Families need a low painted stool to hold an idol, a ritual pot, a lamp or a meal plate during worship and festivals. For the rest of the year it decorates a room, where adults will sit on it. It is picked up by its edges, dragged across floors and wiped with a dry cloth. It lives indoors through dry and humid seasons, and spills of water or oil are wiped up soon.

It is square, stands on legs, and fits a 450 mm wide shrine alcove. Artists decorate it by hand, so they need a flat top and a flat, unbroken band round the sides. No fixing may show from above or from the side.

We sell 600 a year, made in batches. We are a craft furniture workshop with spraying, joinery, turning, routing, upholstery and light metalwork. Local suppliers offer sheet goods, dried timber, castings, plastics, glass and general hardware.

| Need | Target or limit |
| --- | --- |
| Height | 180 to 220 mm |
| Footprint, everything included | at most 450 x 450 mm |
| Flat top | at least 350 x 350 mm |
| Flat band for painting, all round | at least 50 mm high |
| Clear height beneath, for sweeping | at least 90 mm |
| Mass | at most 6.5 kg |
| Sitter | 900 N; top sags at most 1 mm |
| A foot catches while dragged | 450 N sideways, low on one foot, no damage |
| One-handed lift at any edge | 300 N, no damage |
| Stability | stays upright with 900 N centred 60 mm in from any edge |
| Rocking on a flat floor | at most 1 mm under any foot |
| Works cost before decoration | at most 20 US dollars |

The designer's answer:

**What the stool has to survive**

A sitter's 900 N is the easy load. The hard one is a foot that catches while the stool is dragged. I take the 450 N at 12 mm above the floor, where the foot is widest. It tries to lever the leg out of whatever holds it, so the leg's fixing decides the layout.

**1. A frame under the top, not legs let into it**

The simplest stool has four legs socketed into a board. At the lowest height allowed, 180 mm, with a 25 mm board, the push gives 450 x (155 - 12) = 64 N m. A 25 mm round tenon let 20 mm into the board would press on the hole's wall with 6 x 64,000 / (25 x 20²) = 38 MPa. MDF breaks at about 25 to 30. A shoulder would help, but one glued hole would still have to resist the pull.

I therefore join the legs with four rails into a box frame, and lay the top on it. The rails also give the artists their band.

**2. Dividing up 200 mm of height**

From the floor up there are 107 mm of open leg, 68 mm of frame and 25 mm of top. A moulding covers the lowest 11 mm of the frame and leaves a 57 mm band. The leg heads are 50 mm square and flush with the rails, so the band runs round each corner without a step.

The top is 406 mm square, which leaves 22 mm a side for fingers in the alcove. The frame is 386 mm square, so the top overhangs it by 10 mm. The moulding stands out by the same 10 mm and adds nothing to the footprint.

The legs sit right in the frame's corners, on 336 mm centres. A load 60 mm in from an edge is 143 mm from the middle, inside the feet's centres at 168 mm.

**3. A top that may be glued all round**

A solid timber top moves across its grain by about 0.25% for each point of moisture: 400 x 0.0025 x 4 = 4 mm over the seasons. It would need sliding fixings and would crack the paint. MDF hardly moves and needs no edge-jointing, which saves work.

The clear span between rails is 346 mm. As a simply supported plate with E = 3,000 MPa, 25 mm board sags 0.0116 x 900 x 346² / 4.3 million = 0.3 mm. A 16 mm board would sag 1.1 mm and miss the limit. An 18 mm board would pass, but with 5 mm of cover it leaves only 13 mm for a screw from below; 25 mm leaves 20. A 38 mm board would add 1.6 kg and break the mass limit.

**4. The corner joint that takes the drag**

Legs and rails are acacia. Two 8 mm dowels, 24 mm deep, would offer 1,200 mm² of glue, all of it on curved walls. One tenon 7.8 mm thick, 43.8 mm high and 24 mm long has about 1,700 mm² on its flat cheeks alone, so I use tenons.

- Moment at the tenon: 450 x (141 - 12) = 58 N m.
- The router rounds the tenon's edges and needs a notch at the shoulder to run out in. This leaves a root of 7.8 x 34 mm.
- If the root took all the bending, it would see 58,000 / (7.8 x 34² / 6) = 39 MPa. The timber breaks at about 90.
- With the shoulder bearing about 25 mm from the tenon's centreline, the pull is 2.3 kN, or 9 MPa at the root and 1.4 MPa in the glue.

The mortise is 8 x 44 mm and 25 mm deep. That gives 0.2 mm of play across the cheeks and 1 mm of room at the end for glue.

**5. A turned leg that stays strong in its hollows**

The profile is a foot, a bell, a bulb and a ball, at most 49 mm across, so it comes out of the same 50 mm square as the head. The slimmest hollow is the neck between bulb and ball, 32.6 mm across. If one leg took the whole sitter, it would carry 900 / 835 mm² = 1.1 MPa.

Bending is worst higher up, in the 34.9 mm throat 93 mm above the floor: 450 x 81 / (π x 34.9³ / 32) = 8.7 MPa.

**6. A block behind each leg**

A mitred acacia block spans each inside corner and is glued and screwed to both rails. It ties the joint if the glue ages, and carries a screw up into the top, so nothing shows above. It passes 1.6 mm clear of the leg head. If it touched the head, it could not seat on both rails.

**7. A moulding that will be used as a handle**

The strip frames the band, but fingers will also lift by it. With 300 N on an 80 mm hand width, 8 mm out from the frame, the glue line peels at 300 x 8 / (80 x 11² / 6) = 1.5 MPa. Glue can carry that, and three pins a side hold the strip while it cures and back it up afterwards.

**How each piece is made**

At 600 a year no mould or die pays, and the cost limit favours few different pieces: one leg, one rail, one moulding and one block each serve all four places.

- **Top:** panel-sawn, then drilled, trimmed and edge-rounded on the router's vacuum table. This asks for a stock thickness and a flat face.
- **Leg:** planed square, sawn, turned below the head, then mortised on two faces. This asks for round-ended mortises that do not meet.
- **Rail:** planed strip, sawn, and tenoned lying flat on the router. The slanting screw pilots are drilled through a jig's bushes. Both ends are alike.
- **Moulding:** bevel-ripped strip, mitred, then drilled and rounded on its back on the router. This asks for one section and one radius.
- **Corner block:** mitred from strip and drilled in a jig. All holes are square to its faces.

**Bought for each stool**

- 8 countersunk wood screws, 4 x 40
- 4 countersunk wood screws, 4 x 45
- 12 lost-head pins, 1.4 x 20
- Wood glue, filler, sealer, paint and lacquer

**Putting it together**

1. Try the joints dry. Glue one rail between two legs, twice, to make two end frames.
2. Glue the other two rails into one end frame, and push the second on. Clamp, and compare the diagonals.
3. Lay the frame upside down on the bench, which brings the blocks flush. Glue them in and drive two 4 x 40 screws through each.
4. Glue the frame to the upturned top. The 4 x 45 screws find the top's pilots and centre it.
5. Glue and pin the mouldings. Sink the pins 1 mm and fill over them.
6. Sand, and level the feet on a flat plate.
7. Seal, spray blue, decorate and lacquer the whole stool. Painting last keeps the glue faces bare.

**Check against the brief**

| Target | Verdict |
| --- | --- |
| Height | Met: 200 mm |
| Footprint | Met: 406 mm square, over top and moulding |
| Flat top | Met: 400 mm square inside the rounded edge |
| Painting band | Height met: 57 mm. Unbroken: to be tested at the seams on painted samples |
| Clear beneath | Met: 107 mm |
| Mass | Met: 4.1 L x 0.75 + 3.3 L x 0.7, plus hardware and paint, is about 5.5 kg |
| Sitter, sag | Met: 0.3 mm at the middle |
| Caught foot | To be tested: the timber has margin, but the glue depends on fit |
| Edge lift | To be tested: the moulding's glue line sees 1.5 MPa, but the MDF could peel in layers where the top is lifted by its edge. If the same hand width of one rail had to hold it alone, it would see 300 / (80 x 20) + 300 x 18 / (80 x 20² / 6) = 1.2 MPa, and it parts at about 0.6. The board is stiff and also held by the other rails, which eases this; if a test lift still parts it, the rails must be thickened |
| Stability | Met: the load falls 25 mm inside the feet's centres |
| Rocking | To be tested: depends on levelling the feet |
| Hidden fixings | Met: top screws stop 5 mm short of the surface, and pins are filled over |
| Spills, humidity and a lamp's heat | To be tested on painted samples |
| Works cost | Not costed: materials and labour must be priced against the 20 dollars before release; the MDF top, the repeated pieces and the lack of special tooling serve it |

**What I accept, and what stays open**

- The top's edge lies 19 mm outside the soles, so a full 900 N on the very edge will tip the stool. This is open: the buyer must be asked whether the 60 mm in the brief is enough for sitters.
- The tenon has only 1 mm of end room and 0.2 mm of play, so every joint must be tried dry.
- The notches cut the tenon's root from 43.8 to 34 mm.
- The seams between rails and leg heads may show faintly through the paint. Whether a faint line still counts as unbroken is a question for the buyer.
- MDF swells if a chipped edge stays wet.
- The 10 mm overhang is a hold for fingertips only.

design.py (build123d, millimetres) builds the pieces and their assembly, and ends with product, the parts list, where each made piece names the folder of its shop programs. Its other words: bodies: what moves as one, the first standing still; joins: how the copies of a body hold; order: each copy with the way it comes from, and how far; carries: the load of its use; yearly: how many are made in a year; spec: the ratings, loads, sizes and flows of such a product.

FILE: design.py
"""Chourang: a low, square, painted platform on four turned legs."""
from math import radians, sqrt, tan

from build123d import *


HEIGHT = 200
TOP, TOP_T = 406, 25
TOP_CORNER_R, TOP_EDGE_R, TOP_UNDER_R = 3.5, 3, 1
APRON, APRON_H = 386, 68
HEAD = 50  # square leg head, flush with the rails
RAIL_T = 20
MOULD_W, MOULD_BACK_H, MOULD_FRONT_H, MOULD_R = 10, 11, 9, 2
EASE = 1  # chamfer on the rail's inner lower edge, which fingers lift by

# Turned leg, (radius, height): each swell and the hollow above it
SOLE = (16, 0)
FOOT, QUIRK = (24, 12), (23.5, 15)
BELL, WAIST = (24.5, 17), (17.5, 28)
BULB, NECK = (21.5, 43), (15.5, 55)
BALL = (23.5, 76)
THROAT, COLLAR = (16, 94), (22, 101)  # close under the head
QUIRK_R, WAIST_R, NECK_R = 0.5, 8, 2

MORTISE_W, MORTISE_H, MORTISE_DEPTH = 8, 44, 25
LEAD_IN = 1  # chamfer round the mortise's mouth
TENON_L, GLUE_PLAY = 24, 0.2
RELIEF_W, ROOT_H = 7, 34  # the tenon's rounded edges run out into a notch at the shoulder
BLOCK_W, BLOCK_T = 30, 25
BLOCK_BACK = 44  # from the frame's inside corner: it clears the leg head, so that both mitres seat
SCREW_D, SCREW_HEAD, SCREW_TIP = 4, 8, 4.8  # countersunk wood screws
RAIL_SCREW_L, TOP_SCREW_L = 40, 45
RAIL_SCREW_X = 54  # from the block's middle
CLEAR_D, PILOT_D = 4.5, 2.8
PIN_D, PIN_HEAD, PIN_L, PIN_SUNK, PIN_PITCH = 1.4, 2, 20, 1, 125  # punched in and filled
PIN_PILOT_D, PIN_PILOT_DEPTH = 1.1, 10  # pilots pass through the moulding and go this deep into the rail

LEG_H = HEIGHT - TOP_T
APRON_Z = LEG_H - APRON_H
LEG_AT = (APRON - HEAD) / 2
INSIDE = APRON / 2 - RAIL_T
RAIL_L = APRON - 2 * HEAD  # between the shoulders
MORTISE_OFF, MORTISE_Z = (HEAD - RAIL_T) / 2, LEG_H - APRON_H / 2
TENON_T, TENON_H = MORTISE_W - GLUE_PLAY, MORTISE_H - GLUE_PLAY
BLOCK_MID, BLOCK_FACE = BLOCK_BACK + BLOCK_W / 2, BLOCK_BACK + BLOCK_W
TOP_PILOT_AT, TOP_PILOT_DEPTH = INSIDE - BLOCK_MID / sqrt(2), TOP_SCREW_L - BLOCK_T
RAIL_PILOT_X, RAIL_PILOT_Z = INSIDE - RAIL_SCREW_X * sqrt(2), (APRON_H - BLOCK_T) / 2
RAIL_SCREW_GRIP = BLOCK_FACE - RAIL_SCREW_X  # its length in the block
RAIL_PILOT_DEPTH = RAIL_SCREW_L - RAIL_SCREW_GRIP
PIN_XS, PIN_Z = (-PIN_PITCH, 0, PIN_PITCH), MOULD_BACK_H / 2
DRILL_POINT = 0.5 / tan(radians(59))  # length of a drill's point for each mm of its diameter
ON_BASE = (Align.CENTER, Align.CENTER, Align.MIN)

# Screw seats of a corner block, z pointing out: the rail screws stand square to its long face and draw it into the corner
RAIL_SEATS = [Location((s * RAIL_SCREW_X, BLOCK_FACE, BLOCK_T / 2), (-90, 0, 0)) for s in (1, -1)]
TOP_SEAT = Location((0, BLOCK_MID, 0), (180, 0, 0))


def pilot_hole(d, depth):
    """A drilled blind hole, from z = 0 up; it starts outside the face, which it may meet aslant."""
    with BuildPart() as hole:
        with BuildSketch(Plane.XZ):
            Polygon((0, -d), (d / 2, -d), (d / 2, depth), (0, depth + d * DRILL_POINT), align=None)
        revolve(axis=Axis.Z)
    return hole.part


def make_top():
    """Fibreboard panel, underside on z = 0."""
    with BuildPart() as top:
        with BuildSketch():
            RectangleRounded(TOP, TOP, TOP_CORNER_R)
        extrude(amount=TOP_T)
        fillet(top.edges().group_by(Axis.Z)[-1], TOP_EDGE_R)
        fillet(top.edges().group_by(Axis.Z)[0], TOP_UNDER_R)
        with GridLocations(2 * TOP_PILOT_AT, 2 * TOP_PILOT_AT, 2, 2):  # pilot holes
            add(pilot_hole(PILOT_D, TOP_PILOT_DEPTH), mode=Mode.SUBTRACT)
    return top.part


def leg_section():
    """Half section of the turned part: rounded foot, bell, bulb, ball and collar."""
    with BuildSketch() as section:
        with BuildLine():
            for below, swell, above in ((SOLE, FOOT, QUIRK), (QUIRK, BELL, WAIST), (WAIST, BULB, NECK), (NECK, BALL, THROAT)):
                TangentArc(swell, below, tangent=(0, -1))
                TangentArc(swell, above, tangent=(0, 1))
            TangentArc(COLLAR, THROAT, tangent=(0, -1))
            Polyline(COLLAR, (COLLAR[0], APRON_Z), (0, APRON_Z), (0, 0), SOLE)
        make_face()
        for hollow, radius in ((QUIRK, QUIRK_R), (WAIST, WAIST_R), (NECK, NECK_R), (THROAT, NECK_R)):
            fillet(section.vertices().sort_by_distance(hollow)[0], radius)
    return section.sketch


def make_leg():
    """Stands on z = 0; the rails leave its head toward +x and +y."""
    with BuildPart() as leg:
        with BuildSketch(Plane.XZ):
            add(leg_section())
        revolve(axis=Axis.Z)
        with Locations((0, 0, APRON_Z)):
            Box(HEAD, HEAD, APRON_H, align=ON_BASE)
        with BuildSketch(Plane.YZ.offset(HEAD / 2), Plane.XZ.offset(-HEAD / 2 + MORTISE_DEPTH)):  # mortises
            with Locations((-MORTISE_OFF, MORTISE_Z)):
                SlotOverall(MORTISE_H, MORTISE_W, rotation=90)
        extrude(amount=-MORTISE_DEPTH, mode=Mode.SUBTRACT)
        chamfer([edge for axis in (Axis.X, Axis.Y) for edge in leg.faces().sort_by(axis)[-1].inner_wires()[0].edges()], LEAD_IN)
    return leg.part


def make_rail():
    """Centred, along x; its inner face looks toward +y."""
    with BuildPart() as rail:
        Box(RAIL_L, RAIL_T, APRON_H)
        chamfer(rail.edges().group_by(Axis.Z)[0].sort_by(Axis.Y)[-1], EASE)
        with BuildSketch(Plane.YZ):  # tenons
            SlotOverall(TENON_H, TENON_T, rotation=90)
        extrude(amount=RAIL_L / 2 + TENON_L, both=True)
        Box(RAIL_L + RELIEF_W, TENON_T, TENON_H)  # their square roots, which the reliefs cut back
        with BuildSketch(Plane.XZ):
            with GridLocations(RAIL_L + RELIEF_W, ROOT_H + 2 * RELIEF_W, 2, 2):
                SlotOverall(2 * RELIEF_W, RELIEF_W, rotation=90)
        extrude(amount=TENON_T / 2, both=True, mode=Mode.SUBTRACT)
        with Locations(*[Location((s * RAIL_PILOT_X, RAIL_T / 2, RAIL_PILOT_Z), (90, 45 * s, 0)) for s in (1, -1)]):
            add(pilot_hole(PILOT_D, RAIL_PILOT_DEPTH), mode=Mode.SUBTRACT)  # for the corner blocks' screws
        with Locations(*[Location((x, -RAIL_T / 2, PIN_Z - APRON_H / 2), (-90, 0, 0)) for x in PIN_XS]):
            add(pilot_hole(PIN_PILOT_D, PIN_PILOT_DEPTH), mode=Mode.SUBTRACT)  # for the moulding's pins
    return rail.part


def make_moulding():
    """Mitred strip along x, sloped on top, with its back on y = 0; the edges and tips of its face are rounded."""
    with BuildPart() as moulding:
        with BuildSketch(Plane.YZ):
            Polygon((0, 0), (0, MOULD_BACK_H), (-MOULD_W, MOULD_FRONT_H), (-MOULD_W, 0), align=None)
        extrude(amount=APRON / 2 + MOULD_W, both=True)
        fillet(moulding.faces().sort_by(Axis.Y)[0].edges(), MOULD_R)
        for s in (1, -1):
            split(bisect_by=Plane((s * APRON / 2, 0, 0), z_dir=(s, 1, 0)), keep=Keep.BOTTOM)
        with Locations(*[Location((x, -MOULD_W, PIN_Z), (90, 0, 0)) for x in PIN_XS]):
            Hole(PIN_PILOT_D / 2)  # pilot holes, filled over the pins before painting
    return moulding.part


def make_corner_block():
    # A mitred strip across the corner, with its origin at the frame's inside corner and its grain along x
    with BuildPart() as block:
        with BuildSketch():
            Polygon((BLOCK_BACK, BLOCK_BACK), (BLOCK_FACE, BLOCK_FACE), (-BLOCK_FACE, BLOCK_FACE), (-BLOCK_BACK, BLOCK_BACK), align=None)
        extrude(amount=BLOCK_T)
        with Locations(*RAIL_SEATS, TOP_SEAT):
            CounterSinkHole(CLEAR_D / 2, SCREW_HEAD / 2, counter_sink_angle=90)
    return block.part


def make_screw(length):
    """Bought countersunk wood screw, head on z = 0."""
    r, head = SCREW_D / 2, SCREW_HEAD / 2
    with BuildPart() as screw:
        with BuildSketch(Plane.XZ):
            Polygon((0, 0), (0, -length), (r, SCREW_TIP - length), (r, r - head), (head, 0), align=None)
        revolve(axis=Axis.Z)
    return screw.part


def make_pin():
    """Bought lost-head nail, from z = 0 down."""
    r, head = PIN_D / 2, PIN_HEAD / 2
    with BuildPart() as pin:
        with BuildSketch(Plane.XZ):
            Polygon((0, 0), (0, -PIN_L), (r, PIN_HEAD - PIN_L), (r, -head), (head, 0), align=None)
        revolve(axis=Axis.Z)
    return pin.part


if __name__ == "__main__":
    top, leg, rail, moulding, block = make_top(), make_leg(), make_rail(), make_moulding(), make_corner_block()
    rail_screw, top_screw, pin = make_screw(RAIL_SCREW_L), make_screw(TOP_SCREW_L), make_pin()
    sides = [Rot(0, 0, 90 * k) for k in range(4)]
    corners = [side * Pos(-INSIDE, -INSIDE, LEG_H - BLOCK_T) * Rot(0, 0, -45) for side in sides]
    pins = [Location((x, PIN_SUNK - MOULD_W - APRON / 2, APRON_Z + PIN_Z), (90, 0, 0)) for x in PIN_XS]
    assembly = Compound(children=[
        Location((0, 0, LEG_H)) * top,  # Top-1
        *[side * Location((-LEG_AT, -LEG_AT, 0)) * leg for side in sides],  # Leg
        *[side * Location((0, -INSIDE - RAIL_T / 2, MORTISE_Z)) * rail for side in sides],  # Rail
        *[side * Location((0, -APRON / 2, APRON_Z)) * moulding for side in sides],  # Moulding
        *[corner * block for corner in corners],  # Corner block
        *[corner * seat * rail_screw for corner in corners for seat in RAIL_SEATS],  # Rail screw
        *[corner * TOP_SEAT * top_screw for corner in corners],  # Top screw
        *[side * place * pin for side in sides for place in pins],  # Moulding pin
    ])

BLUE = "#0b6a96 paint"  # the ground colour; the glued-up piece is sealed, sprayed, decorated and lacquered as one
TIMBER = "acacia"
SITTER = 900
FOUR = (1, 2, 3, 4)
OUTWARD = {1: [0, -1, 0], 2: [1, 0, 0], 3: [0, 1, 0], 4: [-1, 0, 0]}  # away from each side
DIAGONAL = {1: [1, 1, 0], 2: [-1, 1, 0], 3: [-1, -1, 0], 4: [1, -1, 0]}  # from each corner toward the middle
NEXT, LAST = {1: 2, 2: 3, 3: 4, 4: 1}, {1: 4, 2: 1, 3: 2, 4: 3}

product = {
    "name": "Chourang, low painted platform",
    "yearly": 600,
    "pieces": {
        "Top": {"folder": "top", "material": "MDF", "finish": BLUE},
        "Leg": {"folder": "leg", "material": TIMBER, "finish": BLUE},
        "Rail": {"folder": "rail", "material": TIMBER, "finish": BLUE},
        "Moulding": {"folder": "moulding", "material": TIMBER, "finish": BLUE},
        "Corner block": {"folder": "corner_block", "material": TIMBER, "finish": BLUE},
        "Rail screw": {"bought": f"WOOD {SCREW_D}x{RAIL_SCREW_L}"},
        "Top screw": {"bought": f"WOOD {SCREW_D}x{TOP_SCREW_L}"},
        "Moulding pin": {"bought": f"lost-head nail {PIN_D} x {PIN_L}", "material": "cold-heading steel C10C", "finish": "zinc steel", "grams": 0.3},
    },
    "bodies": {"frame": []},
    "joins": [
        *[[f"Rail-{k}", f"Leg-{n}", "glue"] for k in FOUR for n in (k, NEXT[k])],
        *[[f"Corner block-{k}", f"Rail-{n}", "glue"] for k in FOUR for n in (k, LAST[k])],
        *[["Top-1", f"{piece}-{k}", "glue"] for piece in ("Rail", "Leg") for k in FOUR],
        *[[f"Moulding-{k}", f"Rail-{k}", "glue"] for k in FOUR],
        *[[f"Moulding-{k}", f"Leg-{n}", "glue"] for k in FOUR for n in (k, NEXT[k])],
        *[[f"Moulding-{k}", f"Moulding-{NEXT[k]}", "glue"] for k in FOUR],
    ],
    "order": [
        {"put": ["Leg-1"]},
        {"put": ["Rail-1"], "from": [1, 0, 0], "travel": 40},
        {"put": ["Leg-2"], "from": [1, 0, 0], "travel": 40},
        {"put": ["Rail-2", "Rail-4"], "from": [0, 1, 0], "travel": 40},
        {"group": "end frame", "steps": [
            {"put": ["Leg-4"]},
            {"put": ["Rail-3"], "from": [1, 0, 0], "travel": 40},
            {"put": ["Leg-3"], "from": [1, 0, 0], "travel": 40}]},
        {"put": ["@end frame"], "from": [0, 1, 0], "travel": 40},
        {"put": [f"Corner block-{k}" for k in FOUR], "from": [0, 0, -1], "travel": 180},  # the frame lies upside down on the bench, which brings them flush
        *[{"put": [f"Rail screw-{2 * k - 1}", f"Rail screw-{2 * k}"], "from": DIAGONAL[k], "travel": 50} for k in FOUR],
        {"put": ["Top-1"], "from": [0, 0, 1], "travel": 40},
        {"put": [f"Top screw-{k}" for k in FOUR], "from": [0, 0, -1], "travel": 60},  # still upside down; their tips find the pilots and centre the frame on the top
        *[step for k in FOUR for step in (
            {"put": [f"Moulding-{k}"], "from": OUTWARD[k], "travel": 30},
            {"put": [f"Moulding pin-{3 * k - n}" for n in (2, 1, 0)], "from": OUTWARD[k], "travel": 40})],
    ],
    "carries": [{"on": ["Top-1"], "newtons": SITTER}],
    "spec": {"size": [TOP, TOP, HEIGHT], "loads": [
        {"on": "Top-1", "newtons": SITTER, "way": [0, 0, -1], "at": [0, 0, HEIGHT]},
        {"on": "Leg-1", "newtons": SITTER / 2, "way": [1, 0, 0], "at": [-LEG_AT - FOOT[0], -LEG_AT, FOOT[1]]},  # a foot catches as it is dragged
        {"on": "Moulding-1", "newtons": 300, "way": [0, 0, 1], "at": [0, -(APRON + MOULD_W) / 2, APRON_Z]}]},  # a hand's full lift
}
